**Kick-off: small robot arm for teaching stations**

Technical colleges run automated stations where students learn handling and sorting. They repair the stations with their own technicians. They need a five-axis robot arm with a pneumatic gripper. We plan 800 a year.

**What it does**
- Carries 2 kg at the tool flange, gripper included, with the centre of mass up to 40 mm in front of the flange and 40 mm off the roll axis.
- Puts the flange at least 430 mm from the shoulder axis. Repeatability is ±0.05 mm.
- Picks up Ø40 mm cylinders of up to 0.5 kg by one end, and tells light ones from dark.

| Axis | Range | Speed |
|---|---|---|
| J1 waist | ±150° | 180°/s |
| J2 shoulder | -60 to 120° | 90°/s |
| J3 elbow | -110 to 120° | 135°/s |
| J5 wrist pitch | ±90° | 180°/s |
| J6 roll | ±200° | 210°/s |

**What it fits**
- Our existing controller, which holds the amplifiers and the stop circuit. It connects by one power and one signal cable, 30 pins each.
- Tables that take M6 screws, drilled to our pattern. The mounting may cover 240 x 300 mm, cables apart.
- A guard ceiling 1 m above the table, with the arm upright and the gripper on.
- Tools to ISO 9409-1-31.5-4-M5, and air at 6 bar.

**Conditions**
- Indoors, 0 to 40 °C, IP30.
- At most 22 kg with gripper and mounting, so that two people can lift it.
- When power is cut, the loaded arm stays where it is.
- It still knows its position after three months unplugged.
- Technicians renew drive wear parts, batteries and grease without taking a joint apart.

We are a machine-building shop. We do not make gears or motors, and we cannot bend sheet metal.

# The design

**1. Start from the arm held out level**

The load then hangs 250 + 160 + 72 + 40 = 522 mm from the shoulder: 2 x 9.81 x 0.522 = 10 N m. I estimate upper arm, forearm and wrist at 5.7, 2.1 and 1.4 kg, centred 0.125, 0.32 and 0.435 m out, which adds 20 N m. The waist drive lifts no weight, but must turn about 1.2 kg m². Reaching 180°/s in 0.25 s takes 15 N m, rotors apart.

**2. Links of 250, 160 and 72 mm**

The flange reaches 482 mm. Two equal links of 205 mm would reach as far. They would leave 104 mm between the shoulder and elbow barrels (radii 53 and 48 mm), and the box that houses two motors there is 134 mm tall. The longer upper arm leaves 149 mm.

**3. Motors beside the joints, with belts to strain wave gears**

Bought strain wave units have little backlash and include a crossed roller bearing. A J2 motor in line with its gear would reach at least 148 mm from the arm's centre plane. Across the upper arm, with a belt, everything stays within 86 mm. The belt also adds a ratio, so three equal 50 W motors serve J1 to J3. J5 and J6 have 15 W motors. J6 has no belt: its motor sits on the axis and drives a cup set, with a separate crossed roller bearing.

| Joint | Needs, N m | Belt x gear | Continuous torque, N m | Motor at top speed |
|---|---|---|---|---|
| J1 | 15, briefly | 1.6 x 100 | (0.16 x 1.6 - 0.09) x 100 = 16.6 | 4,800 rpm |
| J2 | 30 | 2 x 160 | (0.16 x 2 - 0.09) x 160 = 36.8 | 4,800 rpm |
| J3 | 9 | 2 x 100 | 25; gear rated 24 | 4,500 rpm |
| J5 | 2.7 | 1.5 x 100 | 7.2 before drag; gear rated 5 | 4,500 rpm |
| J6 | 0.8 | 100 | 4.8 before drag; 3.3 used | 3,500 rpm |

The motors are rated for 5,000 rpm. Top speed is for the short middle of a move, not for continuous full torque.

**4. Each pitch joint is held on both sides**

The gear locates the joint on the left. A thin ball bearing supports it on the right, and floats axially so that the two do not fight. At J2 and J3 that bearing sits on a hollow steel journal, which leaves the joint's centre free for cables.

**5. Keep the gear screws from sinking into aluminium**

Eight M4 screws of class 12.9 hold J2, at about 6.6 kN each. Friction carries 8 x 6,600 x 0.15 x 0.023 = 182 N m, against a 92 N m peak. Under bare 7 mm heads the casting would see 290 MPa, and it yields at 165 MPa. A 1.5 mm hard steel ring spreads each head to 10 mm, and the pressure falls to 105 MPa. At J1 the cable tube's flange does this job.

**6. Cables through the joints**

An outside loop is simpler, but can snag over 300° of waist travel. The J1 gear is therefore hollow. Its input turns at 3,000 rpm, so the harness rises through a stainless tube that turns with the shoulder. With 322 mm between ties, ±150° twists the lines by 466°/m. At J2 and J3 the harness makes one wide turn under the right cover.

The J6 motor fills the roll axis. Two gripper hoses and a sensor lead therefore do loop outside, from forearm to tool. A hollow roll drive would hide them, but needs an offset motor in a wrist only 44 mm wide.

**7. Stops: rubber first, then metal**

At J1 to J3 a hardened pin meets NBR about 0.5 to 0.7° past the limit, and metal at 7, 5.5 and 3.8°. J5 has metal only, at 3°. J6 turns more than a full circle, so a plain pin cannot stop it. It is limited in software.

**8. Holding still and remembering**

J1, J2, J3 and J5 have spring-applied brakes in their motors. J2 holds 0.32 x 2 x 160 = 102 N m against a load of 30, J3 0.32 x 2 x 100 = 64 against 9, and J5 0.07 x 1.5 x 100 = 10.5 against 2.7. Three 2 Ah cells behind a rear lid keep the encoders alive: 6 Ah at 1 mA is 6,000 hours, or 250 days.

**9. A hand for one workpiece**

Each finger has part of a Ø40 seat, 9 mm deep. At 66 N a finger, friction on bare aluminium holds 2 x 66 x 0.15 = 20 N, against 4.9 N of weight. A light sensor in the left finger looks at the workpiece's end. Other tools fit the standard flange.

**10. A plate between foot and table**

The foot has four M8 bolts, and the table takes M6. A 10 mm aluminium plate, 212 x 270 mm, joins them with six M6 screws outside the foot. They stand in two rows 198 mm apart, each with 122 mm from the front screw to the middle one and 126 mm from there to the rear one. The brief gives no sizes for the tables' pattern, so this has to be compared with it.

**Making 800 a year**
- **Base, shoulder, upper arm, idle cheek, forearm:** sand-cast A356, heat treated, milled and painted. The base alone would need a 19 kg block if cut from solid. Casting asks for walls of about 5 mm, 1.1° of draft and machining stock on the seats.
- **Wrist housing, wrist support, fingers:** milled 6061. They are small, and mostly precise faces.
- **Round parts:** turned, but for the cable tube, which is sawn and ground. The roll housing, its retainer and the tool flange are stainless 303, the journals are C45, and the cable guards and liners are acetal.
- **Covers:** moulded ABS with draft. One upper arm cover fits both sides.
- **Thin plates, lids, brackets:** laser-cut mild steel, all flat, since we cannot bend. The screw rings are spring steel.
- **Buffers, and the pad in the sensor lead's notch:** die-cut NBR sheet.
- **Bought:** motors, gears, belts, most pulleys, bearings, seals, valve, gripper, sensor, sockets and cells.

**Assembly**
1. Set the J1 gear, buffer, pulley and tube bearing in the base. Add waist flange, cable tube and shoulder, then the J1 motor, belt and encoder board.
2. Screw the J2 and J3 gears to the upper arm, and slide it onto the shoulder. Tighten the output screws through the far bore.
3. Fit the forearm likewise, then the idle cheek. Tighten its journals last, once they have found the axes.
4. Fit the J2 and J3 motors, and thread the harness while the forearm is empty.
5. Build the wrist on the bench and set it in the fork. Tighten the J5 gear where the opposite bearing puts it.
6. Add the J5 motor, belts and cells. Set the origins, close the arm covers, mount the arm and fit the hand. The forearm's cable cover goes on last.

**Service**

Slotted motor plates tension the belts. The J2, J3 and J5 belts and grease nipples lie under the left covers. The J1 nipple is behind the battery lid, and the J6 nipple is on the front of the wrist.

**Check against the brief**

| Target | Verdict |
|---|---|
| 2 kg payload | Torque met at every joint by calculation; links and bearings to be tested under load |
| Reach 430 mm | Met: 482 mm |
| Repeatability ±0.05 mm | To be tested |
| Ranges | Met at J1 to J5, whose stops lie outside the range, and at J6 in software; cables and hoses to be tested at the ends of travel |
| Speeds | Met on motor speed, 4,800 of 5,000 rpm; top speed under full load to be tested |
| Ø40 cylinders, 0.5 kg | Weight met by friction; tilting of long cylinders, and light and dark sensing, to be tested |
| Controller, flange, air | Met for flange and air: the ISO pattern, a 6 bar gripper. Missed for the controller: besides the two 30-pin sockets, the gripper's valve needs a lead of its own. Its two wires must move to the signal socket, which has 11 free pins; their way into the closed base, with a plug for the valve, has to be worked out, and whether the controller can switch the valve there has to be checked |
| 240 x 300 mm | Met: 212 x 270 mm. The screw pattern has to be compared with the tables' |
| 1 m ceiling | Met: 904 mm to the fingertips |
| 22 kg | Met by estimate as drawn: 19.3 kg. The new J2 and J3 brakes and their covers may add 2.7 kg; their weight has to be worked out |
| IP30, 0 to 40 °C | IP30 not yet shown at the sensor lead's notch in the forearm's cable cover: an open notch, 5.1 mm wide at its foot and 9.5 mm high, would miss it, so a rubber pad on the forearm fills its foot. That leaves 4.5 x 4.5 mm at most, with top corners rounded to 2 mm, for a lead of 2.4 mm. The widest gap is on the slant, with the lead in a lower corner, 1.66 mm from the centre of the opposite rounding: 1.66 + 2 - 1.2 = 2.46 mm stay open, and IP30 keeps out 2.5 mm. Moulding tolerances can use up that 0.04 mm, so the pad must grow from 5 to 5.5 mm in height, which leaves about 2.1 mm. Moulded covers must be tried with a 2.5 mm wire; the rest to be tested |
| Hold without power | Met at J1, J2, J3 and J5 while their belts are whole. Missed at J2 and J3 when a belt breaks: see the weak spots. When the J5 belt breaks, only the gear's drag is left against 2.7 N m, so the wrist may tip: to be tested. J6 has no brake, so an off-centre tool may turn: to be tested. If either moves, its joint needs a further brake |
| Three months unplugged | Met: 250 days at 1 mA |
| Service without opening joints | Met for cells, grease and the J2, J3 and J5 belts. Missed for the gears, which need their joint opened; the J1 belt needs the harness freed. Question to the buyer: may technicians open a joint when its gear is worn? |
| 800 a year | Processes suit it; not costed |

**Weak spots, all still open**
- The harness passes through the J1 belt's loop. A new belt means unbolting the arm and freeing the harness at the base. The buyer must say whether technicians can be asked to do that.
- The brakes act through the belts, so a broken J2 or J3 belt lets the arm fall. This one can't stay: before release, both joints need a brake on the gear's side of the belt that also grips when the belt breaks, and covers that grow past 86 mm, since they leave only 5 to 7 mm beyond the gears' shafts. All 30 pins of the power socket are taken, so whether the controller can feed these brakes has to be checked, and the drop until they grip has to be tested. A broken J5 belt leaves the wrist to its gear's drag; whether that holds the load has to be tested too.
- By estimate, the J1, J2 and J3 buffers take 5, 1 and 0.35 J of the 6, 1.5 and 0.6 J that arrive at top speed with 2 kg, rotors apart. Metal takes the rest, and the rotors' energy comes on top: whether pins, castings and gears withstand it has to be worked out.
- The waist buffer can only be renewed with the shoulder off. This too is a question to the buyer.
- The outside hose loop can still snag. It needs a guide on the forearm, tried over the full J5 and J6 travel.

The model below is still without the new brakes at J2 and J3, the taller notch pad and the hose guide, and without the valve's wires in the signal socket. It can't be released until these changes are made, the stops are calculated, the screw pattern is compared with the tables' and the buyer has answered on the gears, the J1 belt and the waist buffer.

design.py (build123d, millimetres) builds the pieces and their assembly, and ends with product, the parts list, where each made piece names the folder of its shop programs. Its other words: bodies: what moves as one, the first standing still; joins: how the copies of a body hold; joints: a tree, each at 0 in the pose drawn; flexible: thin and springy; couples: gears, screws, belts and cables; order: each copy with the way it comes from, and how far; show: about six seconds of the product at work; stands: false if it is held, hung or bolted down; mounted: what a wall, door or bench holds; in_place: wound, tied or threaded where it sits; yearly: how many are made in a year; spec: the ratings, loads, sizes and flows of such a product; drives: what moves each axis; tools: tool points with their payload; unit: two parts of one bought reducer or screw; harnesses: wires and cables with their ends, holds and runs, cut to length; tolerances: datums, sizes and fits that matter, by piece. Part 1 of 4:

FILE: design.py
from functools import cache
from math import asin, atan2, cos, degrees, hypot, pi, radians, sin, sqrt, tan
from typing import NamedTuple

from build123d import *


UP, DOWN, RIGHT, LEFT, REAR, FRONT = (0, 0, 1), (0, 0, -1), (1, 0, 0), (-1, 0, 0), (0, 1, 0), (0, -1, 0)


class Holes(NamedTuple):
    """Like holes: their mouths, and the way out of the metal. kind: drill, ream, sink (flat floor), tap or tap through."""
    mouths: list
    out: tuple
    d: float
    depth: float
    kind: str = "drill"


class Gear(NamedTuple):
    """A strain wave unit. Its flange seats on z = 0, the output looks up and the input down."""
    flange_d: float
    flange_t: float
    flange_pcd: float
    flange_screws: int
    body_d: float
    body_depth: float
    out_d: float
    out_z: float
    out_pcd: float
    out_screws: int
    out_thread: float
    in_d: float
    in_depth: float
    in_pcd: float
    shaft_d: float
    bore: float
    out_proud: float
    recess_d: float
    belt_depth: float


class Stop(NamedTuple):
    """A hardened pin, where it stands from its joint's axis, and the degrees from a software limit until it meets metal."""
    d: float
    length: float
    proud: float
    radius: float
    angle: float
    overrun: float

    def sweep(self, length):
        return degrees(length / self.radius)

    @property
    def seated(self):
        return self.length - self.proud

    @property
    def spot(self):
        return polar(self.radius, self.angle)


class Belt(NamedTuple):
    """A toothed belt, and the teeth of its motor and gear pulleys."""
    pitch: float
    length: float
    motor_teeth: int
    gear_teeth: int

    @property
    def centres(self):
        free = self.length - self.pitch * (self.motor_teeth + self.gear_teeth) / 2
        step = self.pitch * (self.gear_teeth - self.motor_teeth) / pi
        return round((free + sqrt(free**2 - 2 * step**2)) / 4, 1)


def polar(radius, angle):
    return radius * cos(radians(angle)), radius * sin(radians(angle))


def bolt_circle(pcd, count, start=0):
    return [polar(pcd / 2, start + 360 * k / count) for k in range(count)]


def paired(*spots):
    return [(side * u, v) for u, v in spots for side in (1, -1)]


def at_x(x, spots, z=0):
    return [(x, u, z + v) for u, v in spots]


def at_y(y, spots):
    return [(u, y, v) for u, v in spots]


def at_z(z, spots):
    return [(u, v, z) for u, v in spots]


SHOULDER_HEIGHT, UPPER_ARM, FOREARM, WRIST_LENGTH = 300, 250, 160, 72
POSE = {"J1": 0, "J2": -9, "J3": 23, "J5": -14, "J6": 0}
TRAVEL = {"J1": (-150, 150), "J2": (-60, 120), "J3": (-110, 120), "J5": (-90, 90), "J6": (-200, 200)}
MAIN_AXES, ARM_AXES = ("J1", "J2", "J3"), ("J2", "J3", "J5", "J6")
STOPS = {"J1": Stop(12, 28, 18, 56, 180, 7), "J2": Stop(8, 32, 16, 41, 300, 5.5), "J3": Stop(8, 28, 14, 40, 305, 3.8), "J5": Stop(6, 16, 5, 27, 0, 3)}
STOP_BOSS, STOP_PLAY = (16, 4), 0.5  # a boss backs the J2 pin; each pin runs clear of its groove
# At J1, J2 and J3 the pin first squeezes a rubber buffer of 90 Shore A, by a third at most; then metal takes over
BUFFER_T, BUFFER_LENGTH, BUFFER_FLOOR = {"J1": 12, "J2": 12, "J3": 8}, {"J2": 22, "J3": 15}, {"J1": 144.5, "J2": 48, "J3": 33}
BUFFER_GAP, BUFFER_NOSE, BUFFER_ROOM, BUFFER_HEAD, BUFFER_GRIP = 0.5, 8.5, 9.5, 11, 0.2

# Shop sizes
PITCH = {2: 0.4, 2.5: 0.45, 3: 0.5, 4: 0.7, 5: 0.8, 6: 1, 8: 1.25}
CLEAR = {2: 2.4, 2.5: 2.9, 3: 3.4, 4: 4.5, 5: 5.5, 6: 6.6, 8: 9}
LEAD_IN, SLIP, GLUE_PLAY = 0.5, 0.03, 0.1
PIN_GRIP, SHAFT_GRIP = 0.02, 0.01  # interference of a pin, and of a bearing on its journal
SEAT_PLAY, SEAT_FLOAT = 0.015, 0.5  # the gear locates each joint, so the other bearing floats in an H7 seat
CAST_DRAFT, CAST_WALL, MOULD_DRAFT = 1.1, 5, 2
TEMPER = "T6"  # the foundry solution treats, quenches and ages every casting, to a yield of 165 MPa or more
RING_T = 1.5  # hard steel rings spread the load of the gears' screw heads
CORD, GLAND = 1, 0.8  # O-rings, and the depth that they are squeezed to
SLEEVE_D, SLEEVE_BORE, SLEEVE_H, SLEEVE_SEAT = 7, 5.3, 3, 1.6  # Festo ZBH-7 centring sleeves, under the gripper and the fingers

# Drives
# Only J1 has a hollow input; it points down, through a light lip seal. The other gears seal on a thin shaft, whose drag a 50 W motor can spare.
HOLLOW_20 = Gear(95, 8, 84, 12, 74, 25.5, 62, 19, 46, 8, 4, 34, 31.5, 27.5, 26, 21, 1, 31, 32)
GEAR_20 = HOLLOW_20._replace(body_depth=22, in_d=10, in_depth=35.5, in_pcd=0, shaft_d=10, bore=0, belt_depth=31.5)
GEAR_17 = Gear(84, 7, 74, 12, 64, 26, 54, 20, 40, 12, 3, 8, 39.5, 0, 8, 0, 1, 29, 35.5)
GEAR_11 = Gear(56, 5, 49, 6, 41, 4, 26, 14.5, 19, 6, 3, 5, 17.5, 0, 5, 0, 3, 10, 13.4)
GEARS = {"J1": HOLLOW_20, "J2": GEAR_20, "J3": GEAR_17, "J5": GEAR_11}
INPUT_SEAL, PORT_DEPTH = (34, 4), 16  # outside and width of that seal; the J1 grease ports lie so far under the gear's flange
RELIEF_ANGLE, RELIEF_LENGTH = 35, 12  # surplus grease leaves J1 by a relief valve, away from belt and board, and drops into a cup
DRIP_D, DRIP_BORE, DRIP_H, DRIP_FLOOR, DRIP_AT = 20, 16, 35, 9, polar(HOLLOW_20.body_d / 2 + RELIEF_LENGTH, RELIEF_ANGLE)
BELT_J1, BELT_J2, BELT_J3, BELT_J5 = Belt(3, 240, 30, 48), Belt(3, 300, 24, 48), Belt(3, 330, 24, 48), Belt(2, 220, 20, 30)
TOOTH = {3: (0.38, 1.28, 0.95, 0.3), 2: (0.25, 0.75, 0.55, 0.15)}  # HTD 3M and GT2: pitch line above the tips, groove depth, root radius, tip radius
TOOTH_FLARE = 8
BELT_W, PULLEY_FACE, PULLEY_RIM = 6, 7, 1
PULLEY_SEAT = HOLLOW_20.belt_depth - HOLLOW_20.in_depth
PULLEY_WEB = PULLEY_FACE / 2 + PULLEY_SEAT
HUB_D, SHORT_HUB, LONG_HUB = 16, 5, 7
MOTOR_SIDE, MOTOR_PILOT, MOTOR_PCD, MOTOR_SHAFT, MOTOR_EAR = 40, 30, 46, 8, 4
MOTOR_STATOR, MOTOR_BRAKE, MOTOR_END, MOTOR_BELT = 42, 66, 86, 9.5  # from the flange face
SMALL_SIDE, SMALL_PILOT, SMALL_PCD, SMALL_SHAFT = 25, 20, 28, 5
SMALL_STATOR, SMALL_BRAKE, SMALL_ENCODER, SMALL_BELT = 30, 26, 16, 13.9
SHAFT_FLAT = 0.5
MOTOR_PLATE, MOTOR_SLOTS = (66, 42, 4), paired((27, 10), (27, -10))
SMALL_PLATE, SMALL_SLOTS = (46, 27, 2), paired((18.5, 0))
MOTOR_SCREWS, SMALL_SCREWS = bolt_circle(MOTOR_PCD, 2, 45), bolt_circle(SMALL_PCD, 2, 135)
IDLE_BEARING, WRIST_BEARING, ROLL_BEARING, TUBE_BEARING = (50, 65, 7), (30, 42, 7), (40, 65, 10), (20, 37, 9)
STEADY_D, STEADY_Z = 42, -6  # a hub under the J1 pulley holds the bearing that steadies the cable tube, clear of the screw heads
STEADY_GRIP = 0.05  # that bearing hangs by its fit, which stays tight when the aluminium hub is warm

# Station plate and base; z counts from the mounting face
PLATE_W, PLATE_FRONT, PLATE_REAR, PLATE_T = 212, -86, 184, 10
PLATE_SCREWS, TABLE_SCREW = paired((99, -76), (99, 46), (99, 172)), 16
FOOT_W, FOOT_FRONT, FOOT_REAR, FOOT_T, FOOT_CORNER = 184, -82, 160, 20, 12
FOOT_BOLTS = paired((80, -63), (80, 142))
DATUM_DEPTH, DATUM_FRONT, DATUM_RIGHT = 2, (-66, 66), (-10, 110)  # milled edges that the foot is set out by
BASE_R, BASE_TOP, BASE_ROOM_R, BASE_WELL_R = 75.5, 162, 70, 67.5
BOX_HALF, BOX_REAR, BOX_TOP = 70, 140, 150
DECK_Z, DECK_T = 138, 10
LUG_Z, LUG_T, BOTTOM_RECESS = 50, 8, 4
PANEL_HALF, PANEL_LOW, PANEL_TOP, PANEL_T, SHEET_T = 58, 24, 142, 3, 2
PANEL_SCREWS = paired((53.5, 36), (53.5, 83), (53.5, 130))
BOTTOM_SCREWS = paired(polar(73.5, -50), (68, 60), (45, 137))
BOARD_SCREWS, BRACKET_SCREWS = paired((27, -47), (53, -12)), paired((53, 15), (47, 102))
BRACKET_OUTLINE = [(37, 12, 3), (57, 12, 3), (57, 88, 3), (*BRACKET_SCREWS[2], 5), (37, 88, 3)]  # a strip on each side of the J1 motor
BRACKET_SLOTS, BRACKET_TIES = (38.5, 47, 55.5), (44, 64, 84)  # three rows of three tie slots
BOARD_OUTLINE = [(14, -18), (22, -7), (58, -7), (58, -27), (32, -54)]  # right half
BOARD_T = 1.6
ENCODER_NETS = {axis: ["+5V", "GND", "BAT", f"{axis}_A", f"{axis}_B", "SCREEN"] for axis in POSE}
HAND_NETS = ["HAND_24V", "HAND_IN2", "HAND_0V", "HAND_IN1", "HAND_IN3", "HAND_IN4"]
BOARD_PINS = {"J1": ["+5V", "GND", *(net for axis in POSE for net in ENCODER_NETS[axis][3:5]), "+24V", *HAND_NETS[1:], "SCREEN"], "J2": ENCODER_NETS["J1"],
              "J3": [*(net for axis in ARM_AXES for net in ENCODER_NETS[axis]), *HAND_NETS], "J4": ["CELL_1", "CELL_2", "CELL_3", "GND"]}
SOCKETS, SOCKET_D, SOCKET_SIDE = {"CN1": (31, 52), "CN2": (-4, 52)}, 24, 32
SOCKET_SCREWS = paired((12, 12), (12, -12))
AIR_INLET, AIR_PORTS, AIR_EARS = (-40, 53), (12, 4, -4, -12), [(11.5, 10), (11.5, -10)]
BATTERY_Z, BATTERY_LID, BATTERY_SCREWS = 104, (84, 60), paired((37, 0))
HOLDER, HOLDER_SCREWS, CELL_PITCH = (58, 48, 17), [(0, 7.5), (0, -7.5)], 15
VALVE_AT, VALVE_SCREWS = (50, 100), [(-12, -12), (-12, 12)]
EARTH_SCREW = (81, 124)
EARTH_STUD = (-53, 1)  # the earth wire's own screw, on a lug inside
WAIST_SCREWS = [polar(58, 90), *paired(*(polar(58, angle) for angle in (30, -30, -76)))]
STOP_LUG_R, STOP_LUG_TOP, STOP_RIB_R, STOP_RIB_W = 49, 156, 52, 8  # the J1 buffer lies on a lug at the right of the well, astride a rib
WAIST_D, WAIST_PLAY, WAIST_T, WAIST_WEB, WAIST_SINK, WAIST_DOWEL = 130, 0.12, 10, 9, 5.5, [(58, 0)]
WAIST_Z = DECK_Z + HOLLOW_20.out_z
J1_BELT_Z = DECK_Z - HOLLOW_20.belt_depth
SHELF_Z = J1_BELT_Z - MOTOR_BELT + MOTOR_PLATE[2]
TUBE_D, TUBE_BORE, TUBE_LENGTH, TUBE_TOP = 19.95, 19, 100, 22  # ground, so that it slides into its bearing
TUBE_SEAT, TUBE_HUB, TUBE_HUB_LOW, TUBE_PLAY = 20, 24, 2, 0.2  # it is brazed into a flange, which the J1 output screws clamp where that bearing centres it
GUARD_D, GUARD_LAP, GUARD_GRIP, GUARD_MOUTH = 26, 11, 0.2, 3  # a bell mouth on each end of the tube, tight enough for warm acetal

# Shoulder
DISC_R, DISC_LOW, DISC_TOP, CONE_TOP = 73, 163, 180, 189
BARREL_R, BARREL_HALF, NECK_HALF = 53, 41, 40
NECK_FRONT, NECK_BOW, NECK_FLARE, NECK_FLARE_Z = -39, 100, 38, 216
GAUGE_FLAT, GAUGE_DEPTH, GAUGE_PLUG_X = (-32, -13), 1, -4  # the flat that the origin is gauged from, and the plugged thread beside it
SHOULDER_WINDOW, SHOULDER_LID, LID_Z = (44, 44), (64, 60), 246
LID_SCREWS = paired((27, 22), (27, -22))
NECK_BORE = 96
SHOULDER_TIE, TIE_BOSS = (0, -12, 260), 12  # the tie faces the rear window, and holds the harness on the J1 axis
SHOULDER_EARTH, EARTH_BOSS = (12, -25, 236), 12  # the earth wire's boss faces that window too, and is milled bright
HUB_WALL, HUB_FLOOR, SPIGOT_H, SPIGOT_LEAD = {GEAR_20: 7, GEAR_17: 6.5}, 9, 0.8, 0.3

# Upper arm; z counts from J2
CHEEK_IN, CHEEK_RELIEF, CHEEK_OUT, COVER_OUT = 43, 58, 62, 86
ELBOW_HUB_R, WAIST_HALF, WAIST_BLEND = 44, 39, 30
BLEND_Z = sqrt((BARREL_R + WAIST_BLEND) ** 2 - (WAIST_HALF + WAIST_BLEND) ** 2)
ARM_OUTLINE = [(0, 0, BARREL_R), (WAIST_HALF + WAIST_BLEND, BLEND_Z, -WAIST_BLEND), (0, UPPER_ARM, ELBOW_HUB_R), (-WAIST_HALF - WAIST_BLEND, BLEND_Z, -WAIST_BLEND)]
BRIDGE_OUTLINE = [(0, 86, 30), (26, 94, 14), (30, 141, 10), (0, 168, 22), (-30, 141, 10), (-26, 94, 14)]
PILLAR = [(45, 132), (45, 140), (26, 156), (26, 186), (31, 198), (33, 222), (46, 240)]  # rear half
ARM_WALL, ARM_EDGE, CHEEK_INSET, NOTCH_LOW, NOTCH_TOP = 2.5, 7, 4, 133, 240
ARM_COVER_SCREWS = paired((32, 29), (26, 203))
J2_SEAT, J3_SEAT = (gear.belt_depth - CHEEK_OUT - MOTOR_BELT for gear in (GEAR_20, GEAR_17))
J2_MOTOR_Z, J3_MOTOR_Z = BELT_J2.centres, UPPER_ARM - BELT_J3.centres
MOTOR_WINDOW = (22, 73, 162)  # half width, from z, to z
CHEEK_SCREWS, CHEEK_DOWELS = paired((29, 94), (29, 140)), [(29, 117), (-29, 112)]
CHEEK_FLOOR, CHANNEL_HALF, TIE_BRIDGES, TIE_SCREWS = 52, 16, (105, 129), paired((28, 0))
BRIDGE, BRIDGE_SLOTS, TIE_SLOT = (66, 12), (7, 14, 21.5), (3, 6)  # the trunk is tied in the middle, a motor's branch on each side
BUFFER_NOTCH = (11, 31)  # the J3 buffers lift out through a notch in the cheek's top: half width, and floor above J3
JOURNAL_WAY, JOURNAL_FLANGE, JOURNAL_BORE, JOURNAL_SCREWS = 53, (67, 3), 43, bolt_circle(60, 4, 45)
LINER_BORE, LINER_FLANGE, LINER_MOUTH, LINER_BARB, LINER_NOSE, LINER_PLAY = 40, (52, 3), 5, 0.35, 3, 0.1  # a liner snaps into each journal
JOURNAL_PLAY = 0.4  # a journal, and at J5 the gear, finds the joint's axis before its screws are tightened
GROOVE_DEPTH = {axis: STOPS[axis].proud + STOP_PLAY - (CHEEK_IN - BARREL_HALF) for axis in ("J2", "J3")}

# Forearm; z counts from J3
ELBOW_R, FORK_R, FORK_ROOT, FORK_IN, FORE_COVER_OUT, FORE_COVER_LOW = 48, 36.5, 105, 23.5, 56, 58
FORE_OUTLINE = [(0, 0, ELBOW_R), (0, FOREARM, FORK_R)]
FORE_WALL, FORE_EDGE, FORE_COVER_SCREWS = 2, 5, paired((30, 112))
AIR_OUTLET, SPARE_SLOT, SPARE_SLOT_SIZE = (24, 80), (-29, 87), (30, 10)
J5_SEAT, J5_MOTOR_X, J5_PAD_X, J5_MOTOR_Z = -35, -34.5, -28, FOREARM - BELT_J5.centres
FORE_ROOM_HALF, FORE_CEILING, ELBOW_WALL, FORK_TIE_Z = 31, 98, 17, 111
FORE_TIE, FORE_TIE_LEAN = (-5, 0, 37), 24  # the tie leans toward the bore of the idle bearing, which it is worked through
SUPPORT_OUT, SUPPORT_FOOT, SUPPORT_INSET = 32, 13, 3.5
SUPPORT_SCREWS, SUPPORT_DOWELS = [(36, 22), (36, -22)], [(36, 13), (36, -13)]
HAND_TIE, LEAD_NOTCH = (33, 101.5), (99, 102.9, 50.5)  # the hand's lead is tied just inside an open notch in the cover's rear rim
NOTCH_PAD, NOTCH_PAD_AT = (2.5, 4, 5), (38.95, 100.95)  # a rubber pad fills the notch's foot, so that no 2.5 mm wire passes beside the lead

# Wrist and hand; z counts from J5
WRIST_HALF, WRIST_R, WRIST_NECK, WRIST_SEAM, WRIST_TOP = 22, 37, 28, -17, 40
WRIST_COVER_SCREWS = paired((9, -22), (9, 22))
WRIST_COVER_OUTLINE = [(27, 12, 7), (20, 42, 7), (0, 33, 20.5), (-20, 42, 7), (-27, 12, 7)]
CRESCENT_R, CRESCENT_H, CRESCENT_PROUD = 26, 5, 0.4
NIPPLE_X, NIPPLE_Z = -12, 33
GALLERY, GALLERY_D, GALLERY_SEAL = [(NIPPLE_X, -22)], 2, 2.5  # grease rises behind the cup, and passes the teeth on its way to the drain
WRIST_WAY, GUIDE_D, GUIDE_BORE, GUIDE_T, GUIDE_LAP, GUIDE_TIE = 25, 37, 22, 5.5, 6, (0, -15)  # the J6 leads are tied to a ring on the journal
ROLL_NECK_D, ROLL_RING_D, ROLL_RING_LOW, ROLL_RING_TOP, RETAINER_T = 70, 80, 48, 65, 3
ROLL_SCREWS, ROLL_SCREW_Z, RETAINER_SCREWS = paired((17.5, 19.5), (17.5, -19.5)), 16, bolt_circle(72.5, 6)
CLAMP_GAP = 0.2  # under the retainer and the clamp, so that they press on the bearing's rings
CLAMP_D, CLAMP_T, CLAMP_SCREWS, CUP_ROOM = 47, 2.5, bolt_circle(35, 6), 30
ROLL_MOTOR_Z, MOTOR_WAY = 26, (-14, 16.5, -14, 14, 5.5)  # the way is wider where the leads pass
MOUNT_D, MOUNT_TOP, MOUNT_LEAD, MOUNT_GROOVE, MOUNT_SCREWS = 39, 31, 0.4, (27.8, 29.2), [polar(16.3, angle) for angle in (90, 180, 270)]
SHAFT_SEAL, HEAD_SEAL = (9, 2), 41  # outside and width of the lip seal; bore of the O-ring under the roll housing
SPLINE_D, SPLINE_W, SPLINE_Z, SPLINE_BORE, CUP_LENGTH = 40, 5, 42.8, 28, 17.2  # cup set 11
SPLINE_SCREWS, CUP_SCREWS, CUP_BOSS, CUP_BOSS_D = bolt_circle(35, 6, 30), bolt_circle(12.5, 6), 2.4, 17.5
CUP_PINS, CUP_PIN_D, CUP_PIN_SEATED = bolt_circle(12.5, 3, 30), 2, 3.7  # they carry the J6 torque; the cup's holes are reamed to match the flange's
FLANGE_RIM, FLANGE_RECESS, FLANGE_PCD, FLANGE_PIN = 40, 20, 31.5, 5  # ISO 9409-1-31.5-4-M5
FLANGE_SCREWS, FLANGE_DOWEL = bolt_circle(FLANGE_PCD, 4, 45), [polar(FLANGE_PCD / 2, 90)]
ADAPTER_D, ADAPTER_LOW, ADAPTER_TOP, ADAPTER_PILOT = 80, 68.6, 77, 44
ADAPTER_TIES, ADAPTER_TIE_Z = (-185, -105), 72.2
CONE_D, CONE_TIP_D, CONE_SCREWS = 73, 52, bolt_circle(62, 4)
CONE_DOWEL = [polar(27, 45)]
GRIPPER, GRIPPER_Z, CAP, CAP_LAP, GRIPPER_SCREWS = (47, 22, 56), 90, (50, 26, 21), 18, paired((16, 0))
GRIPPER_PORTS = [(4, 5), (4, 13)]  # y, height on the right side
JAW_IN, JAW_OUT, JAW_STROKE = 8, 18, 5
FINGER_Z, FINGER_H, FINGER_OUT, FINGER_SCREWS = 150, 29, 27, [(0, 6), (0, 21)]
FINGER_TIP, GRIP_FLOOR, GRIP_Z, GRIP_D, GRIP_LEAD = -53, -44, 20, 40, 1.5  # the fingers take the station's 40 mm workpieces, of 0.5 kg at most
HORN_IN, HORN_ROOT, HORN_TOP, LEDGE_IN = 15, -20, 34, 9  # each tip rises to a horn above the seat, and its ledge below is cut back
GRIP_SPARE = 1  # stroke that each jaw has left when it meets the workpiece
PAD_AT, PAD_D, PAD_DEPTH = (9, 15), 10, 4
SENSOR_AT, SENSOR_THREAD, SENSOR_ROOM = (-6, 5.5), 7, (13, 11)  # the sensor looks at the workpiece, flush with the seat's floor, from a recess under the finger


# Holes of each piece, shared with the programs that cut them

def flange_spots(gear):
    return bolt_circle(gear.flange_pcd, gear.flange_screws, 15)


def output_spots(gear):
    return bolt_circle(gear.out_pcd, gear.out_screws)


def shifted(spots, by):
    return [(u + by[0], v + by[1]) for u, v in spots]


def stop_ends(joint, spare):
    """The angles that a stop pin runs between, with degrees to spare. At J2 and J3 the groove moves, elsewhere the pin."""
    low, high = sorted(STOPS[joint].angle + (-angle if joint in GROOVE_DEPTH else angle) for angle in TRAVEL[joint])
    return low - spare, high + spare


def buffer_angles(joint):
    """Where the pin stands as it touches a buffer."""
    return stop_ends(joint, STOPS[joint].sweep(BUFFER_GAP))


def pin_seat(joint, mouths, out):
    return Holes(mouths, out, STOPS[joint].d - PIN_GRIP, STOPS[joint].seated, "ream")


J2_OUTPUT, J3_OUTPUT, J5_OUTPUT = J2_SEAT + GEAR_20.out_z, J3_SEAT + GEAR_17.out_z, J5_SEAT + GEAR_11.out_z
J5_RING_X, WRIST_HUB, WRIST_END = RING_T - BARREL_HALF, J5_OUTPUT + 4, FORK_IN + WRIST_BEARING[2]
ROLL_BEARING_Z = ROLL_RING_TOP - ROLL_BEARING[2]
ROLL_FLOOR = ROLL_BEARING_Z - 5
SPLINE_LOW, CUP_TOP, FLANGE_LOW = SPLINE_Z - SPLINE_W, SPLINE_Z + CUP_LENGTH, ROLL_BEARING_Z + CLAMP_GAP
FORE_TIE_OUT = (cos(radians(FORE_TIE_LEAN)), 0, -sin(radians(FORE_TIE_LEAN)))

HOLES = {
    "station plate": {
        "foot bolts": Holes(at_z(0, FOOT_BOLTS), UP, 8, PLATE_T, "tap through"),
        "table screws": Holes(at_z(0, PLATE_SCREWS), UP, CLEAR[6], PLATE_T)},
    "base": {
        "foot bolts": Holes(at_z(0, FOOT_BOLTS), DOWN, CLEAR[8], FOOT_T),
        "washer seats": Holes(at_z(FOOT_T, FOOT_BOLTS), UP, 17, 1, "sink"),
        "earth seat": Holes(at_z(FOOT_T, [EARTH_SCREW]), UP, 12, 1, "sink"),
        "earth screw": Holes(at_z(0, [EARTH_SCREW]), DOWN, 4, FOOT_T, "tap through"),
        "earth stud": Holes(at_z(LUG_Z, [EARTH_STUD]), DOWN, 4, LUG_T, "tap through"),
        "gear": Holes(at_z(DECK_Z, flange_spots(HOLLOW_20)), UP, 3, DECK_T, "tap through"),
        "driver access": Holes(at_z(DECK_Z, WAIST_SCREWS), UP, 10, DECK_T),
        "valve": Holes(at_z(BOX_TOP + 1, shifted(VALVE_SCREWS, VALVE_AT)), UP, 3, CAST_WALL + 1, "tap through"),
        "motor plate": Holes(at_z(SHELF_Z, shifted(MOTOR_SLOTS, (0, BELT_J1.centres))), DOWN, 4, LUG_T, "tap through"),
        "board": Holes(at_z(LUG_Z, BOARD_SCREWS), DOWN, 3, LUG_T, "tap through"),
        "bracket": Holes(at_z(LUG_Z, BRACKET_SCREWS), DOWN, 3, LUG_T, "tap through"),
        "bottom plate": Holes(at_z(BOTTOM_RECESS, BOTTOM_SCREWS), DOWN, 3, 7, "tap"),
        "panel": Holes(at_y(BOX_REAR, PANEL_SCREWS), REAR, 3, 8, "tap through")},
    "waist flange": {
        "gear": Holes(at_z(WAIST_WEB, output_spots(HOLLOW_20)), UP, CLEAR[4], WAIST_WEB),
        "shoulder": Holes(at_z(WAIST_T, WAIST_SCREWS), UP, CLEAR[5], WAIST_T),
        "heads": Holes(at_z(0, WAIST_SCREWS), DOWN, 10, WAIST_SINK, "sink"),
        "dowel": Holes(at_z(WAIST_T, WAIST_DOWEL), UP, 5 - PIN_GRIP, 6, "ream"),
        "stop pin": pin_seat("J1", at_z(0, [STOPS["J1"].spot]), DOWN)},
    "tube flange": {"screws": Holes(at_z(WAIST_WEB + RING_T, output_spots(HOLLOW_20)), UP, CLEAR[4], RING_T)},
    "drip cup": {"screw": Holes([(0, 0, 0)], DOWN, 3, 5.5, "tap")},
    "large gear pulley": {"screws": Holes(at_z(PULLEY_SEAT, bolt_circle(HOLLOW_20.in_pcd, 6)), UP, CLEAR[3], PULLEY_WEB)},
    "shoulder": {
        "waist": Holes(at_z(WAIST_Z + WAIST_T, WAIST_SCREWS), DOWN, 5, 9, "tap"),
        "dowel": Holes(at_z(WAIST_Z + WAIST_T, WAIST_DOWEL), DOWN, 5.2, 6, "sink"),
        "gear": Holes(at_x(J2_OUTPUT, output_spots(GEAR_20), SHOULDER_HEIGHT), LEFT, CLEAR[4], HUB_WALL[GEAR_20]),
        "stop pin": pin_seat("J2", at_x(BARREL_HALF, [STOPS["J2"].spot], SHOULDER_HEIGHT), RIGHT),
        "tie mount": Holes([SHOULDER_TIE], REAR, 3, 6, "tap"),
        "earth seat": Holes(at_y(SHOULDER_EARTH[1] + 2, [SHOULDER_EARTH[::2]]), REAR, EARTH_BOSS + 2, 2, "sink"),
        "earth stud": Holes([SHOULDER_EARTH], REAR, 4, 9, "tap"),
        "plug": Holes([(GAUGE_PLUG_X, -BARREL_R, SHOULDER_HEIGHT)], FRONT, 4, CAST_WALL + 0.5, "tap through"),
        "lid": Holes(at_y(BARREL_R, shifted(LID_SCREWS, (0, LID_Z))), REAR, 3, 7, "tap")},
    "upper arm": {
        "J2 gear": Holes(at_x(J2_SEAT, flange_spots(GEAR_20)), RIGHT, 3, 10, "tap"),
        "J3 gear": Holes(at_x(J3_SEAT, flange_spots(GEAR_17), UPPER_ARM), RIGHT, 3, 10, "tap"),
        "cheek": Holes(at_x(CHEEK_IN, CHEEK_SCREWS), RIGHT, 5, 13, "tap"),
        "dowels": Holes(at_x(CHEEK_IN, CHEEK_DOWELS), RIGHT, 4 - PIN_GRIP, 10, "ream"),
        "J2 motor": Holes(at_x(-CHEEK_OUT, MOTOR_SLOTS, J2_MOTOR_Z), LEFT, 4, 9, "tap"),
        "J3 motor": Holes(at_x(-CHEEK_OUT, MOTOR_SLOTS, J3_MOTOR_Z), LEFT, 4, 9, "tap"),
        "cover": Holes(at_x(-CHEEK_OUT, ARM_COVER_SCREWS), LEFT, 3, 7, "tap")},
    "idle cheek": {
        "screws": Holes(at_x(CHEEK_IN, CHEEK_SCREWS), LEFT, CLEAR[5], CHEEK_OUT - CHEEK_IN),
        "dowels": Holes(at_x(CHEEK_IN, CHEEK_DOWELS), LEFT, 4.02, CHEEK_OUT - CHEEK_IN, "ream"),
        "journals": Holes(at_x(CHEEK_FLOOR, JOURNAL_SCREWS) + at_x(CHEEK_FLOOR, JOURNAL_SCREWS, UPPER_ARM), RIGHT, 3, CHEEK_FLOOR - CHEEK_IN, "tap through"),
        "bridges": Holes([spot for z in TIE_BRIDGES for spot in at_x(CHEEK_OUT, TIE_SCREWS, z)], RIGHT, 3, 7, "tap"),
        "stop pin": pin_seat("J3", at_x(CHEEK_IN, [STOPS["J3"].spot], UPPER_ARM), LEFT),
        "cover": Holes(at_x(CHEEK_OUT, ARM_COVER_SCREWS), RIGHT, 3, 7, "tap")},
    "journal": {"screws": Holes(at_z(JOURNAL_FLANGE[1], JOURNAL_SCREWS), UP, CLEAR[3], JOURNAL_FLANGE[1])},
    "forearm": {
        "J3 gear": Holes(at_x(J3_OUTPUT, output_spots(GEAR_17)), LEFT, CLEAR[3], HUB_WALL[GEAR_17]),
        "J5 gear": Holes(at_x(J5_RING_X, flange_spots(GEAR_11), FOREARM), LEFT, CLEAR[3], J5_SEAT - J5_RING_X),
        "motor plate": Holes(at_x(J5_MOTOR_X, SMALL_SLOTS, J5_MOTOR_Z), LEFT, 3, J5_PAD_X - J5_MOTOR_X, "tap through"),
        "cover": Holes(at_x(-BARREL_HALF, FORE_COVER_SCREWS), LEFT, 3, 7, "tap"),
        "hand tie": Holes(at_x(BARREL_HALF, [HAND_TIE]), RIGHT, 3, 6, "tap"),
        "air outlet": Holes(at_x(BARREL_HALF, shifted(AIR_EARS, AIR_OUTLET)), RIGHT, 3, 7, "tap"),
        "support": Holes(at_z(FORK_ROOT, SUPPORT_SCREWS), UP, 4, FORK_ROOT - FORE_CEILING, "tap through"),
        "dowels": Holes(at_z(FORK_ROOT, SUPPORT_DOWELS), UP, 4 - PIN_GRIP, FORK_ROOT - FORE_CEILING, "ream"),
        "tie mount": Holes([FORE_TIE], FORE_TIE_OUT, 3, 6, "tap")},
    "wrist support": {
        "screws": Holes(at_z(FORK_ROOT, SUPPORT_SCREWS), DOWN, CLEAR[4], SUPPORT_FOOT),
        "dowels": Holes(at_z(FORK_ROOT, SUPPORT_DOWELS), DOWN, 4.02, SUPPORT_FOOT, "ream"),
        "tie mount": Holes([(BARREL_HALF, 0, FORK_TIE_Z)], RIGHT, 3, 7, "tap"),
        "cover": Holes(at_x(BARREL_HALF, FORE_COVER_SCREWS), RIGHT, 3, 7, "tap")},
    "wrist housing": {
        "gear": Holes(at_x(J5_OUTPUT, output_spots(GEAR_11)), LEFT, CLEAR[3], WRIST_HUB - J5_OUTPUT),
        "stop pin": pin_seat("J5", at_x(WRIST_HALF, [STOPS["J5"].spot]), RIGHT),
        "roll housing": Holes(at_z(WRIST_TOP, ROLL_SCREWS), UP, CLEAR[3], WRIST_TOP - ROLL_SCREW_Z),
        "heads": Holes(at_z(WRIST_SEAM, ROLL_SCREWS), DOWN, 6, ROLL_SCREW_Z - WRIST_SEAM, "sink"),
        "mount": Holes(at_z(ROLL_MOTOR_Z, MOUNT_SCREWS), UP, 2, 4, "tap"),
        "cover": Holes(at_z(WRIST_SEAM, WRIST_COVER_SCREWS), DOWN, 3, 7, "tap"),
        "nipple": Holes([(NIPPLE_X, -WRIST_NECK, NIPPLE_Z)], FRONT, 4, 6.5, "tap"),
        "gallery": Holes(at_z(WRIST_TOP, GALLERY), UP, GALLERY_D, WRIST_TOP - NIPPLE_Z),
        "gallery seal": Holes(at_z(WRIST_TOP, GALLERY), UP, GALLERY_SEAL + 2 * CORD + 0.1, GLAND, "sink"),
        "drain": Holes([(0, -WRIST_NECK, NIPPLE_Z)], FRONT, 4, 9, "tap through")},
    "lead guide": {"tie mount": Holes(at_z(GUIDE_T, [GUIDE_TIE]), UP, 3, GUIDE_T, "tap through")},
    "roll housing": {
        "wrist": Holes(at_z(WRIST_TOP, ROLL_SCREWS), DOWN, 3, 7, "tap"),
        "gallery": Holes(at_z(WRIST_TOP, GALLERY), DOWN, GALLERY_D, ROLL_FLOOR - WRIST_TOP),
        "retainer": Holes(at_z(ROLL_RING_TOP - CLAMP_GAP, RETAINER_SCREWS), UP, 2.5, 6, "tap"),
        "spline": Holes(at_z(SPLINE_Z, SPLINE_SCREWS), DOWN, 2.5, ROLL_FLOOR - SPLINE_Z, "tap through")},
    "bearing clamp": {"screws": Holes(at_z(ROLL_BEARING_Z, CLAMP_SCREWS), UP, CLEAR[2.5], CLAMP_T)},
    "bearing retainer": {
        "heads": Holes(at_z(ROLL_RING_TOP + RETAINER_T, RETAINER_SCREWS), UP, 5, 1.5, "sink"),
        "screws": Holes(at_z(ROLL_RING_TOP + RETAINER_T, RETAINER_SCREWS), UP, CLEAR[2.5], RETAINER_T)},
    "roll motor mount": {
        "shaft": Holes([(0, 0, MOUNT_TOP)], UP, SMALL_SHAFT + 1.5, MOUNT_TOP - ROLL_MOTOR_Z),
        "wrist": Holes(at_z(MOUNT_TOP, MOUNT_SCREWS), UP, CLEAR[2], MOUNT_TOP - ROLL_MOTOR_Z),
        "motor": Holes(at_z(MOUNT_TOP, SMALL_SCREWS), UP, CLEAR[2.5], MOUNT_TOP - ROLL_MOTOR_Z)},
    "tool flange": {
        "tool": Holes(at_z(WRIST_LENGTH, FLANGE_SCREWS), UP, 5, 7.5, "tap"),
        "pin": Holes(at_z(WRIST_LENGTH, FLANGE_DOWEL), UP, FLANGE_PIN, 6, "ream"),
        "clamp": Holes(at_z(FLANGE_LOW, CLAMP_SCREWS), DOWN, 2.5, 4.5, "tap"),
        "cup pins": Holes(at_z(CUP_TOP, CUP_PINS), DOWN, CUP_PIN_D, CUP_PIN_SEATED, "ream"),
        "cup": Holes(at_z(CUP_TOP, CUP_SCREWS), DOWN, 2, 5, "tap")},
    "adapter plate": {
        "flange": Holes(at_z(ADAPTER_TOP + 1, FLANGE_SCREWS), UP, CLEAR[5], ADAPTER_TOP + 1 - WRIST_LENGTH),
        "pin": Holes(at_z(ADAPTER_TOP + 1, FLANGE_DOWEL), UP, FLANGE_PIN + SLIP, ADAPTER_TOP + 1 - WRIST_LENGTH, "ream"),
        "cone dowel": Holes(at_z(ADAPTER_TOP, CONE_DOWEL), UP, 5 - PIN_GRIP, 5.5, "ream"),
        "cone": Holes(at_z(ADAPTER_TOP, CONE_SCREWS), UP, 4, ADAPTER_TOP - ADAPTER_LOW, "tap through"),
        **{f"tie mount {k + 1}": Holes([(*polar(ADAPTER_D / 2, angle), ADAPTER_TIE_Z)], (*polar(1, angle), 0), 3, 6, "tap") for k, angle in enumerate(ADAPTER_TIES)}},
    "adapter cone": {
        "heads": Holes(at_z(GRIPPER_Z, CONE_SCREWS), UP, 8, GRIPPER_Z - ADAPTER_TOP - 4, "sink"),
        "screws": Holes(at_z(ADAPTER_TOP + 4, CONE_SCREWS), UP, CLEAR[4], 4),
        "dowel": Holes(at_z(ADAPTER_TOP, CONE_DOWEL), DOWN, 5 + SLIP, 5, "ream"),
        "sleeves": Holes(at_z(GRIPPER_Z, GRIPPER_SCREWS), UP, SLEEVE_D, SLEEVE_SEAT, "sink"),
        "gripper": Holes(at_z(GRIPPER_Z, GRIPPER_SCREWS), UP, CLEAR[3], 5)},
}


# Features that the pieces share

def cut_holes(*sets):
    for holes in sets:
        with Locations(*[Plane(mouth, z_dir=holes.out) for mouth in holes.mouths]):
            sunk = (Align.CENTER, Align.CENTER, Align.MAX)
            Cylinder(holes.d / 2, holes.depth, align=sunk, mode=Mode.SUBTRACT)
            if holes.kind == "tap":  # the tap drill goes on under the thread
                Cylinder((holes.d - PITCH[holes.d]) / 2, holes.depth + 2 * PITCH[holes.d], align=sunk, mode=Mode.SUBTRACT)


def spans(circles):
    """The tangents from each circle (u, v, radius) to the next, anticlockwise; a negative radius is a hollow."""
    lines = []
    for (u0, v0, r0), (u1, v1, r1) in zip(circles, circles[1:] + circles[:1]):
        length = sqrt(max(round(hypot(u1 - u0, v1 - v0) ** 2 - (r0 - r1) ** 2, 6), 0))
        out = atan2(v1 - v0, u1 - u0) - atan2(length, r0 - r1)
        lines.append((Vector(u0 + r0 * cos(out), v0 + r0 * sin(out)), Vector(u1 + r1 * cos(out), v1 + r1 * sin(out)), Vector(-sin(out), cos(out))))
    return lines


def wrapped(circles, inset=0):
    """The outline that a band takes round circles."""
    lines = spans([(u, v, r - inset) for u, v, r in circles])
    with BuildSketch() as outline:
        with BuildLine():
            for (start, end, way), (onward, _, _) in zip(lines, lines[1:] + lines[:1]):
                if (end - start).length > 0.01:
                    Line(start, end)
                if (onward - end).length > 0.01:
                    TangentArc(end, onward, tangent=way)
        make_face()
    return outline.sketch


def window(u0, u1, v0, v1, corner=0):
    with BuildSketch() as outline:
        with Locations(((u0 + u1) / 2, (v0 + v1) / 2)):
            Rectangle(u1 - u0, v1 - v0)
        if corner:
            fillet(outline.vertices(), corner)
    return outline.sketch


def disc(d, u=0, v=0):
    with BuildSketch() as outline:
        with Locations((u, v)):
            Circle(d / 2)
    return outline.sketch


def symmetric(half):
    return half + [(-u, v) for u, v in reversed(half)]


def upright(outline, z0, z1, draft=0):
    """An x-y outline, drawn from z0 to z1."""
    with BuildPart() as prism:
        with BuildSketch(Plane.XY.offset(z0)):
            add(outline)
        extrude(amount=z1 - z0, taper=draft)
    return prism.part


def across(outline, x0, x1, draft=(0, 0)):
    """A y-z outline, drawn from x0 to x1. Each end may lean in from the parting at y = 0."""
    with BuildPart() as prism:
        with BuildSketch(Plane.YZ.offset(x0)):
            add(outline)
        extrude(amount=x1 - x0)
        if any(draft):
            left, right = (100 * tan(radians(angle)) for angle in draft)
            with BuildSketch():
                Polygon((x0, 0), (x0 + left, -100), (x1 - right, -100), (x1, 0), (x1 - right, 100), (x0 + left, 100), align=None)
            extrude(amount=500, both=True, mode=Mode.INTERSECT)
    return prism.part


def faced(outline, x0, x1, left=0, right=0):
    """A prism with machined ends. In the foundry's pattern they carry stock, which has draft."""
    return across(outline, x0 - left, x1 + right, (CAST_DRAFT * bool(left), CAST_DRAFT * bool(right)))


def turned(profile):
    """A solid of revolution about z, from (diameter, z) corners; a third size rounds the corner."""
    with BuildPart() as piece:
        with BuildSketch(Plane.XZ) as section:
            with BuildLine():
                Polyline([(d / 2, z) for d, z, *_ in profile], close=True)
            make_face()
            for d, z, *radius in profile:
                if radius:
                    fillet(section.vertices().sort_by_distance((d / 2, z))[0], *radius)
        revolve(axis=Axis.Z)
    return piece.part


def cut_seat(mouth, out, d, depth, lead=LEAD_IN):
    """A bored seat with its lead-in."""
    seat = turned([(0, 0), (0, -depth), (d, -depth), (d, -lead), (d + 2 * lead, 0)])
    add(Plane(mouth, z_dir=out) * seat, mode=Mode.SUBTRACT)


def arc_slot(radius, low, high, width):
    with BuildSketch() as slot:
        with BuildLine():
            outer, inner = CenterArc((0, 0), radius + width / 2, low, high - low), CenterArc((0, 0), radius - width / 2, low, high - low)
            TangentArc(outer @ 1, inner @ 1, tangent=outer % 1)
            TangentArc(outer @ 0, inner @ 0, tangent=-(outer % 0))
        make_face()
    return slot.sketch


def stop_groove(joint, z=0):
    """The arc that a stop pin runs in; its ends are the metal stops."""
    stop = STOPS[joint]
    return Pos(0, z) * arc_slot(stop.radius, *stop_ends(joint, stop.overrun - stop.sweep(STOP_PLAY)), stop.d + 2 * STOP_PLAY)


def keyhole(joint, width, head, start=0, side=1):
    """An arc that runs on from the pin, and ends in the round head that locks a buffer in."""
    stop = STOPS[joint]
    finish = start + side * stop.sweep(stop.d / 2 + BUFFER_LENGTH[joint] - BUFFER_HEAD / 2)
    with BuildSketch() as outline:
        add(arc_slot(stop.radius, *sorted((start, finish)), width))
        add(disc(head, *polar(stop.radius, finish)))
    return outline.sketch


def buffer_pockets(joint):
    return [keyhole(joint, BUFFER_ROOM, BUFFER_HEAD, angle, side) for angle, side in zip(buffer_angles(joint), (-1, 1))]


def ring_size(pcd, thread):
    """Outside and bore of the steel ring under a circle of screws."""
    return pcd + 2.5 * thread, pcd - 2.5 * thread


def spigot(gear):
    """The ring that centres a link in the recess of a gear's output, as (diameter, z) corners from its bore outward."""
    d = gear.recess_d - SLIP
    return [(gear.recess_d - 3, -SPIGOT_H), (d - 2 * SPIGOT_LEAD, -SPIGOT_H), (d, SPIGOT_LEAD - SPIGOT_H), (d, 0)]


def cut_hub(gear, output_x, z):
    """The inside of a driven barrel: the gear's spigot on the left, the idle bearing's seat on the right."""
    mouth, recess, wall = -BARREL_HALF - output_x, gear.flange_d + 2, HUB_WALL[gear]
    add(Plane((output_x, 0, z), z_dir=RIGHT) * turned([(0, wall), (spigot(gear)[0][0], wall), *spigot(gear), (recess, 0), (recess, mouth), (0, mouth)]), mode=Mode.SUBTRACT)
    add(across(disc(IDLE_BEARING[1] - 4, 0, z), output_x + wall, BARREL_HALF), mode=Mode.SUBTRACT)
    cut_seat((BARREL_HALF, 0, z), RIGHT, IDLE_BEARING[1] + SEAT_PLAY, IDLE_BEARING[2] + SEAT_FLOAT)


# Castings

def base_plan(inset=0):
    """The inside of the base, seen from below."""
    with BuildSketch() as plan:
        Circle(BASE_ROOM_R - inset)
        add(window(inset - 64, 64 - inset, 0, BOX_REAR - 7 - inset, 6 - inset))
    return plan.sketch


def bottom_outline(inset=0):
    return wrapped([(0, 0, 78), (60, 130, 11), (-60, 130, 11)], inset)


def valve_pad():
    x, y = VALVE_AT
    return window(x - 17, x + 9, y - 18, y + 18, 4)


def both_sides(*outlines):
    with BuildSketch() as pair:
        add(outlines)
        mirror(about=Plane.YZ)
    return pair.sketch


def base_shelves():
    return both_sides(window(22.5, 80, 40, 79, 4))


def base_lugs():
    return both_sides(window(48, 80, -17, 20, 4), window(41, 80, 96, 108, 4), window(22, 32, -80, -42, 4))


def stop_sector(angle, inner, grow=0):
    """What the J1 pin leaves free when it comes to this angle from either side."""
    spread = angle - degrees(asin(STOPS["J1"].d / 2 / STOPS["J1"].radius))
    apex = (-grow / sin(radians(spread)), 0)
    with BuildSketch() as sector:
        Polygon(apex, *shifted([polar(100, side * spread) for side in (-1, 1)], apex), align=None)
        Circle(inner - grow, mode=Mode.SUBTRACT)
    return sector.sketch


def well_plan(inset=0):
    """The floor of the well that the waist turns in, round the stop lug"""
    with BuildSketch() as plan:
        Circle(BASE_WELL_R - inset)
        add(stop_sector(stop_ends("J1", STOPS["J1"].overrun)[0], STOP_LUG_R, inset), mode=Mode.SUBTRACT)
        fillet(plan.vertices().group_by(Axis.X)[-1], 8.5 - inset)
    return plan.sketch


def round_the_rib(play=0, grip=0):
    """The well above the stop lug"""
    half = (STOP_RIB_W - grip) / 2
    with BuildSketch() as plan:
        Circle(BASE_WELL_R - play)
        add(window(STOP_RIB_R - play, BASE_R, -half, half, 2), mode=Mode.SUBTRACT)
        fillet(plan.vertices().group_by(Axis.X)[-1], 4.5)
    return plan.sketch


def datum_edges():
    """What the cutter takes from the foot's front and right edge."""
    front, right = FOOT_FRONT + DATUM_DEPTH, FOOT_W / 2 - DATUM_DEPTH
    return [window(*DATUM_FRONT, front - 24, front, 10.5), window(right, right + 24, *DATUM_RIGHT, 10.5)]


def on_foot(body):
    """A body that is blended into the foot."""
    with BuildPart() as footed:
        add(upright(window(-FOOT_W / 2, FOOT_W / 2, FOOT_FRONT, FOOT_REAR, FOOT_CORNER), 0, FOOT_T, CAST_DRAFT))
        add(body)
        fillet(footed.faces().filter_by_position(Axis.Z, FOOT_T - 0.1, FOOT_T + 0.1).edges(), 2)
    return footed.part


def base_outside(stock=0):
    lean, top = tan(radians(CAST_DRAFT)), BASE_TOP + stock
    with BuildPart() as box:
        add(upright(window(-BOX_HALF, BOX_HALF, 0, BOX_REAR + 4, 10), FOOT_T, BOX_TOP, CAST_DRAFT))
        fillet(box.edges().group_by(Axis.Z)[-1], 3)
    with BuildPart() as base:
        add(on_foot(turned([(0, FOOT_T), (2 * BASE_R, FOOT_T), (2 * (BASE_R - lean * (top - FOOT_T)), top), (0, top)])))
        add(on_foot(box.part))
        if stock:
            extrude(base.faces().sort_by(Axis.Z)[0], amount=stock, taper=-CAST_DRAFT)
        add(upright(valve_pad(), BOX_TOP, BOX_TOP + 1 + stock, 10))
        add(turned([(0, STOP_LUG_TOP + stock), (2 * BASE_WELL_R - 1.4 * stock, STOP_LUG_TOP + stock), (2 * BASE_WELL_R - 1.2 * stock, top), (0, top)]), mode=Mode.SUBTRACT)
        add(upright(well_plan(0.8 * stock), STOP_LUG_TOP + stock, DECK_Z + stock, 1.5 * bool(stock)), mode=Mode.SUBTRACT)
    return base.part


def base_room(stock=0):
    """The cored inside, with shelves for the motor and lugs for board and bracket"""
    with BuildPart() as room:
        add(upright(base_plan(), -stock, FOOT_T + 5))
        add(upright(base_plan(1), FOOT_T, BOX_TOP - CAST_WALL))
        add(upright(disc(2 * (BASE_WELL_R + CAST_WALL)), DECK_Z - DECK_T, BOX_TOP), mode=Mode.SUBTRACT)
        fillet(room.edges().group_by(Axis.Z)[-1], 3)
        for pads, z in ((base_shelves(), SHELF_Z), (base_lugs(), LUG_Z)):
            add(upright(pads, z - stock, z + LUG_T), mode=Mode.SUBTRACT)
    return room.part


def rear_opening():
    return window(10 - PANEL_HALF, PANEL_HALF - 10, PANEL_LOW + 7, PANEL_TOP - 9, 9)


def make_base():
    with BuildPart() as base:
        add(base_outside())
        add(base_room(), mode=Mode.SUBTRACT)
        add(upright(window(-BOX_HALF, BOX_HALF, BOX_REAR, BOX_REAR + 5), PANEL_LOW - 2, BOX_TOP), mode=Mode.SUBTRACT)  # seat of the panel
        with BuildSketch(Plane.XZ.offset(-BOX_REAR)):
            add(rear_opening())
        extrude(amount=10, mode=Mode.SUBTRACT)
        add(upright(bottom_outline(), 0, BOTTOM_RECESS), mode=Mode.SUBTRACT)
        add([upright(edge, 0, FOOT_T) for edge in datum_edges()], mode=Mode.SUBTRACT)
        add(upright(round_the_rib(), BUFFER_FLOOR["J1"], STOP_LUG_TOP), mode=Mode.SUBTRACT)
        cut_seat((0, 0, DECK_Z), UP, HOLLOW_20.body_d, DECK_T)
        cut_holes(*HOLES["base"].values())
    return base.part


def neck(inset=0):
    """The shoulder's neck. Its bowed front sweeps out into the disc; its sides and back are flat."""
    waist, half = NECK_BOW - inset, NECK_HALF + 0.5 - inset
    with BuildPart() as sweep_in:
        with BuildSketch(Plane.XZ):
            with BuildLine():
                flare = JernArc((waist, NECK_FLARE_Z), (0, -1), NECK_FLARE + inset, 88)
                Polyline(flare @ 1, (0, (flare @ 1).Y), (0, SHOULDER_HEIGHT), (waist, SHOULDER_HEIGHT), flare @ 0)
            make_face()
        revolve(axis=Axis.Z)
    with BuildPart() as piece:
        add(Pos(0, NECK_FRONT + NECK_BOW) * sweep_in.part)
        add(upright(window(-half - 1, half + 1, -DISC_R, BARREL_R - 1.4 * inset, 6), DISC_LOW, SHOULDER_HEIGHT), mode=Mode.INTERSECT)
        add(across(window(-DISC_R, DISC_R, DISC_LOW, SHOULDER_HEIGHT), -half, half, (CAST_DRAFT, CAST_DRAFT)), mode=Mode.INTERSECT)
        add(upright(disc(NECK_BORE if inset else 2 * DISC_R - 2), DISC_LOW, SHOULDER_HEIGHT), mode=Mode.INTERSECT)
    return piece.part

def shoulder_outside(stock=0):
    with BuildPart() as shoulder:
        add(turned([(0, DISC_LOW - 5), (2 * DISC_R, DISC_LOW - 5), (2 * DISC_R, DISC_TOP), (60, CONE_TOP), (0, CONE_TOP)]))
        fillet(shoulder.edges().filter_by(GeomType.CIRCLE).sort_by(Axis.Z)[1], 2)
        with BuildSketch(Plane.YZ):
            Polygon((-80, DISC_LOW - 0.7 * stock), (0, DISC_LOW - 1.4 * stock), (80, DISC_LOW - 0.7 * stock), (80, LID_Z), (-80, LID_Z), align=None)
        extrude(amount=80, both=True, mode=Mode.INTERSECT)
        add(neck())
        add(faced(disc(2 * BARREL_R, 0, SHOULDER_HEIGHT), -BARREL_HALF, BARREL_HALF, stock, stock))
    return shoulder.part


def shoulder_room():
    """The cored inside, with its rear window"""
    wall_x, half, stop, (_, tie_y, tie_z) = J2_OUTPUT + HUB_FLOOR, NECK_HALF, STOPS["J2"], SHOULDER_TIE
    with BuildPart() as barrel:
        add(across(disc(2 * (BARREL_R - CAST_WALL), 0, SHOULDER_HEIGHT), wall_x, BARREL_HALF - 10))
        fillet(barrel.edges().sort_by(Axis.X)[-1], 3)
    with BuildPart() as room:
        add(neck(CAST_WALL))
        add(across(disc(2 * BARREL_R + 2, 0, SHOULDER_HEIGHT), -half, wall_x), mode=Mode.SUBTRACT)
        add(across(disc(2 * BARREL_R + 2, 0, SHOULDER_HEIGHT), BARREL_HALF - 10, half), mode=Mode.SUBTRACT)
        add(barrel.part)
        add(across(Pos(0, SHOULDER_HEIGHT) * disc(STOP_BOSS[0], *stop.spot), BARREL_HALF - stop.seated - STOP_BOSS[1], BARREL_HALF), mode=Mode.SUBTRACT)
        add(across(centred(TIE_BOSS, TIE_BOSS, 2, (tie_y - TIE_BOSS / 2, tie_z)), wall_x, TIE_BOSS / 2), mode=Mode.SUBTRACT)
        cut_holes(HOLES["shoulder"]["earth seat"]._replace(d=EARTH_BOSS, depth=15))
        add(turned([(0, DISC_LOW - 5), (100, DISC_LOW - 5), (100, DISC_TOP - 3), (62, DISC_TOP + 3), (0, DISC_TOP + 3)]))
        with BuildSketch(Plane.XZ.offset(-BARREL_R)):
            with Locations((0, LID_Z)):
                RectangleRounded(*SHOULDER_WINDOW, 8)
        extrude(amount=14)
    return room.part


def gauge_flat():
    return window(*GAUGE_FLAT, SHOULDER_HEIGHT - 22, SHOULDER_HEIGHT + 22)


def make_shoulder():
    with BuildPart() as shoulder:
        add(shoulder_outside())
        add(shoulder_room(), mode=Mode.SUBTRACT)
        cut_seat((0, 0, DISC_LOW), DOWN, WAIST_D, WAIST_Z + WAIST_T - DISC_LOW)
        cut_hub(GEAR_20, J2_OUTPUT, SHOULDER_HEIGHT)
        with BuildSketch(Plane.XZ.offset(BARREL_R)):
            add(gauge_flat())
        extrude(amount=-GAUGE_DEPTH, mode=Mode.SUBTRACT)
        cut_holes(*HOLES["shoulder"].values())
    return shoulder.part


def relieved_outline(inset=CHEEK_INSET):
    """The inner layer of a cheek, which narrows to a pillar where the forearm folds in."""
    with BuildSketch() as outline:
        add(wrapped(ARM_OUTLINE, inset))
        Polygon(*symmetric([(60, -60), *PILLAR, (60, UPPER_ARM + 60)]), align=None, mode=Mode.INTERSECT)
    return outline.sketch


def motor_window(inset=0):
    half, low, top = MOTOR_WINDOW
    return window(inset - half, half - inset, low + inset, top - inset, 5.5)


def upper_arm_outside(stock=0):
    outer_draft, inset = CAST_DRAFT * bool(stock), CHEEK_INSET - 1.5  # the cheek's edge is milled, to fit under its cover
    with BuildPart() as arm:
        add(across(wrapped(ARM_OUTLINE, inset), -CHEEK_OUT - stock, 0.5 - CHEEK_RELIEF, (outer_draft, CAST_DRAFT)))
        add(across(relieved_outline(inset), -CHEEK_OUT + 1, 0.5 - CHEEK_IN, (0, CAST_DRAFT)))
        add(across(wrapped(BRIDGE_OUTLINE), -CHEEK_IN - 1, CHEEK_IN + stock, (CAST_DRAFT, outer_draft)))
        add(faced(disc(GEAR_20.flange_d - 2), -CHEEK_RELIEF, J2_SEAT, 0, stock))
        add(faced(disc(GEAR_17.flange_d - 2, 0, UPPER_ARM), -CHEEK_RELIEF, J3_SEAT, 0, stock))
    return arm.part


def upper_arm_room():
    """The cored bridge, which holds the J2 and J3 motors"""
    with BuildPart() as room:
        add(across(wrapped(BRIDGE_OUTLINE, CAST_WALL), 3 - CHEEK_IN, CHEEK_IN - 18))
        fillet(room.edges().filter_by(Axis.X, reverse=True), 3)
        add(across(motor_window(), -CHEEK_OUT - 5, CHEEK_IN + 5))
    return room.part


def make_upper_arm():
    with BuildPart() as arm:
        add(upper_arm_outside())
        add(upper_arm_room(), mode=Mode.SUBTRACT)
        add(across(flat(wrapped(ARM_OUTLINE, -10), wrapped(ARM_OUTLINE, CHEEK_INSET)), -CHEEK_OUT, 0.5 - CHEEK_IN), mode=Mode.SUBTRACT)
        cut_seat((J2_SEAT, 0, 0), RIGHT, GEAR_20.body_d, CHEEK_OUT + J2_SEAT)
        cut_seat((J3_SEAT, 0, UPPER_ARM), RIGHT, GEAR_17.body_d, CHEEK_OUT + J3_SEAT)
        cut_holes(*HOLES["upper arm"].values())
    return arm.part


def cable_channel():
    with BuildSketch() as channel:
        with Locations((0, 0), (0, UPPER_ARM)):
            Circle(JOURNAL_FLANGE[0] / 2 + 0.5)
        add(window(-CHANNEL_HALF, CHANNEL_HALF, 0, UPPER_ARM))
        fillet([corner for corner in channel.vertices() if abs(abs(corner.X) - CHANNEL_HALF) < 0.1], 8)
    return channel.sketch


def buffer_notch():
    half, floor = BUFFER_NOTCH
    return window(-half, half, UPPER_ARM + floor, UPPER_ARM + ELBOW_HUB_R + 4, 4.5)


def make_idle_cheek():
    """The J2 buffers go in from the cover's side, and its screw bosses keep them."""
    with BuildPart() as cheek:
        add(across(wrapped(ARM_OUTLINE, CHEEK_INSET), CHEEK_RELIEF, CHEEK_OUT))
        add(across(relieved_outline(), CHEEK_IN, CHEEK_RELIEF))
        add(across(cable_channel(), CHEEK_FLOOR, CHEEK_OUT), mode=Mode.SUBTRACT)
        add(across(motor_window(), CHEEK_IN, CHEEK_OUT), mode=Mode.SUBTRACT)
        add([across(disc(JOURNAL_WAY, 0, z), CHEEK_IN, CHEEK_FLOOR) for z in (0, UPPER_ARM)], mode=Mode.SUBTRACT)
        add(across(stop_groove("J2"), CHEEK_IN, CHEEK_IN + GROOVE_DEPTH["J2"]), mode=Mode.SUBTRACT)
        add([across(pocket, BUFFER_FLOOR["J2"], CHEEK_OUT) for pocket in buffer_pockets("J2")], mode=Mode.SUBTRACT)
        add(across(buffer_notch(), CHEEK_IN, CHEEK_OUT), mode=Mode.SUBTRACT)
        cut_holes(*HOLES["idle cheek"].values())
    return cheek.part


def fore_outline(low, top, inset=0):
    with BuildSketch() as outline:
        add(wrapped(FORE_OUTLINE, inset))
        add(window(-60, 60, low, top), mode=Mode.INTERSECT)
    return outline.sketch
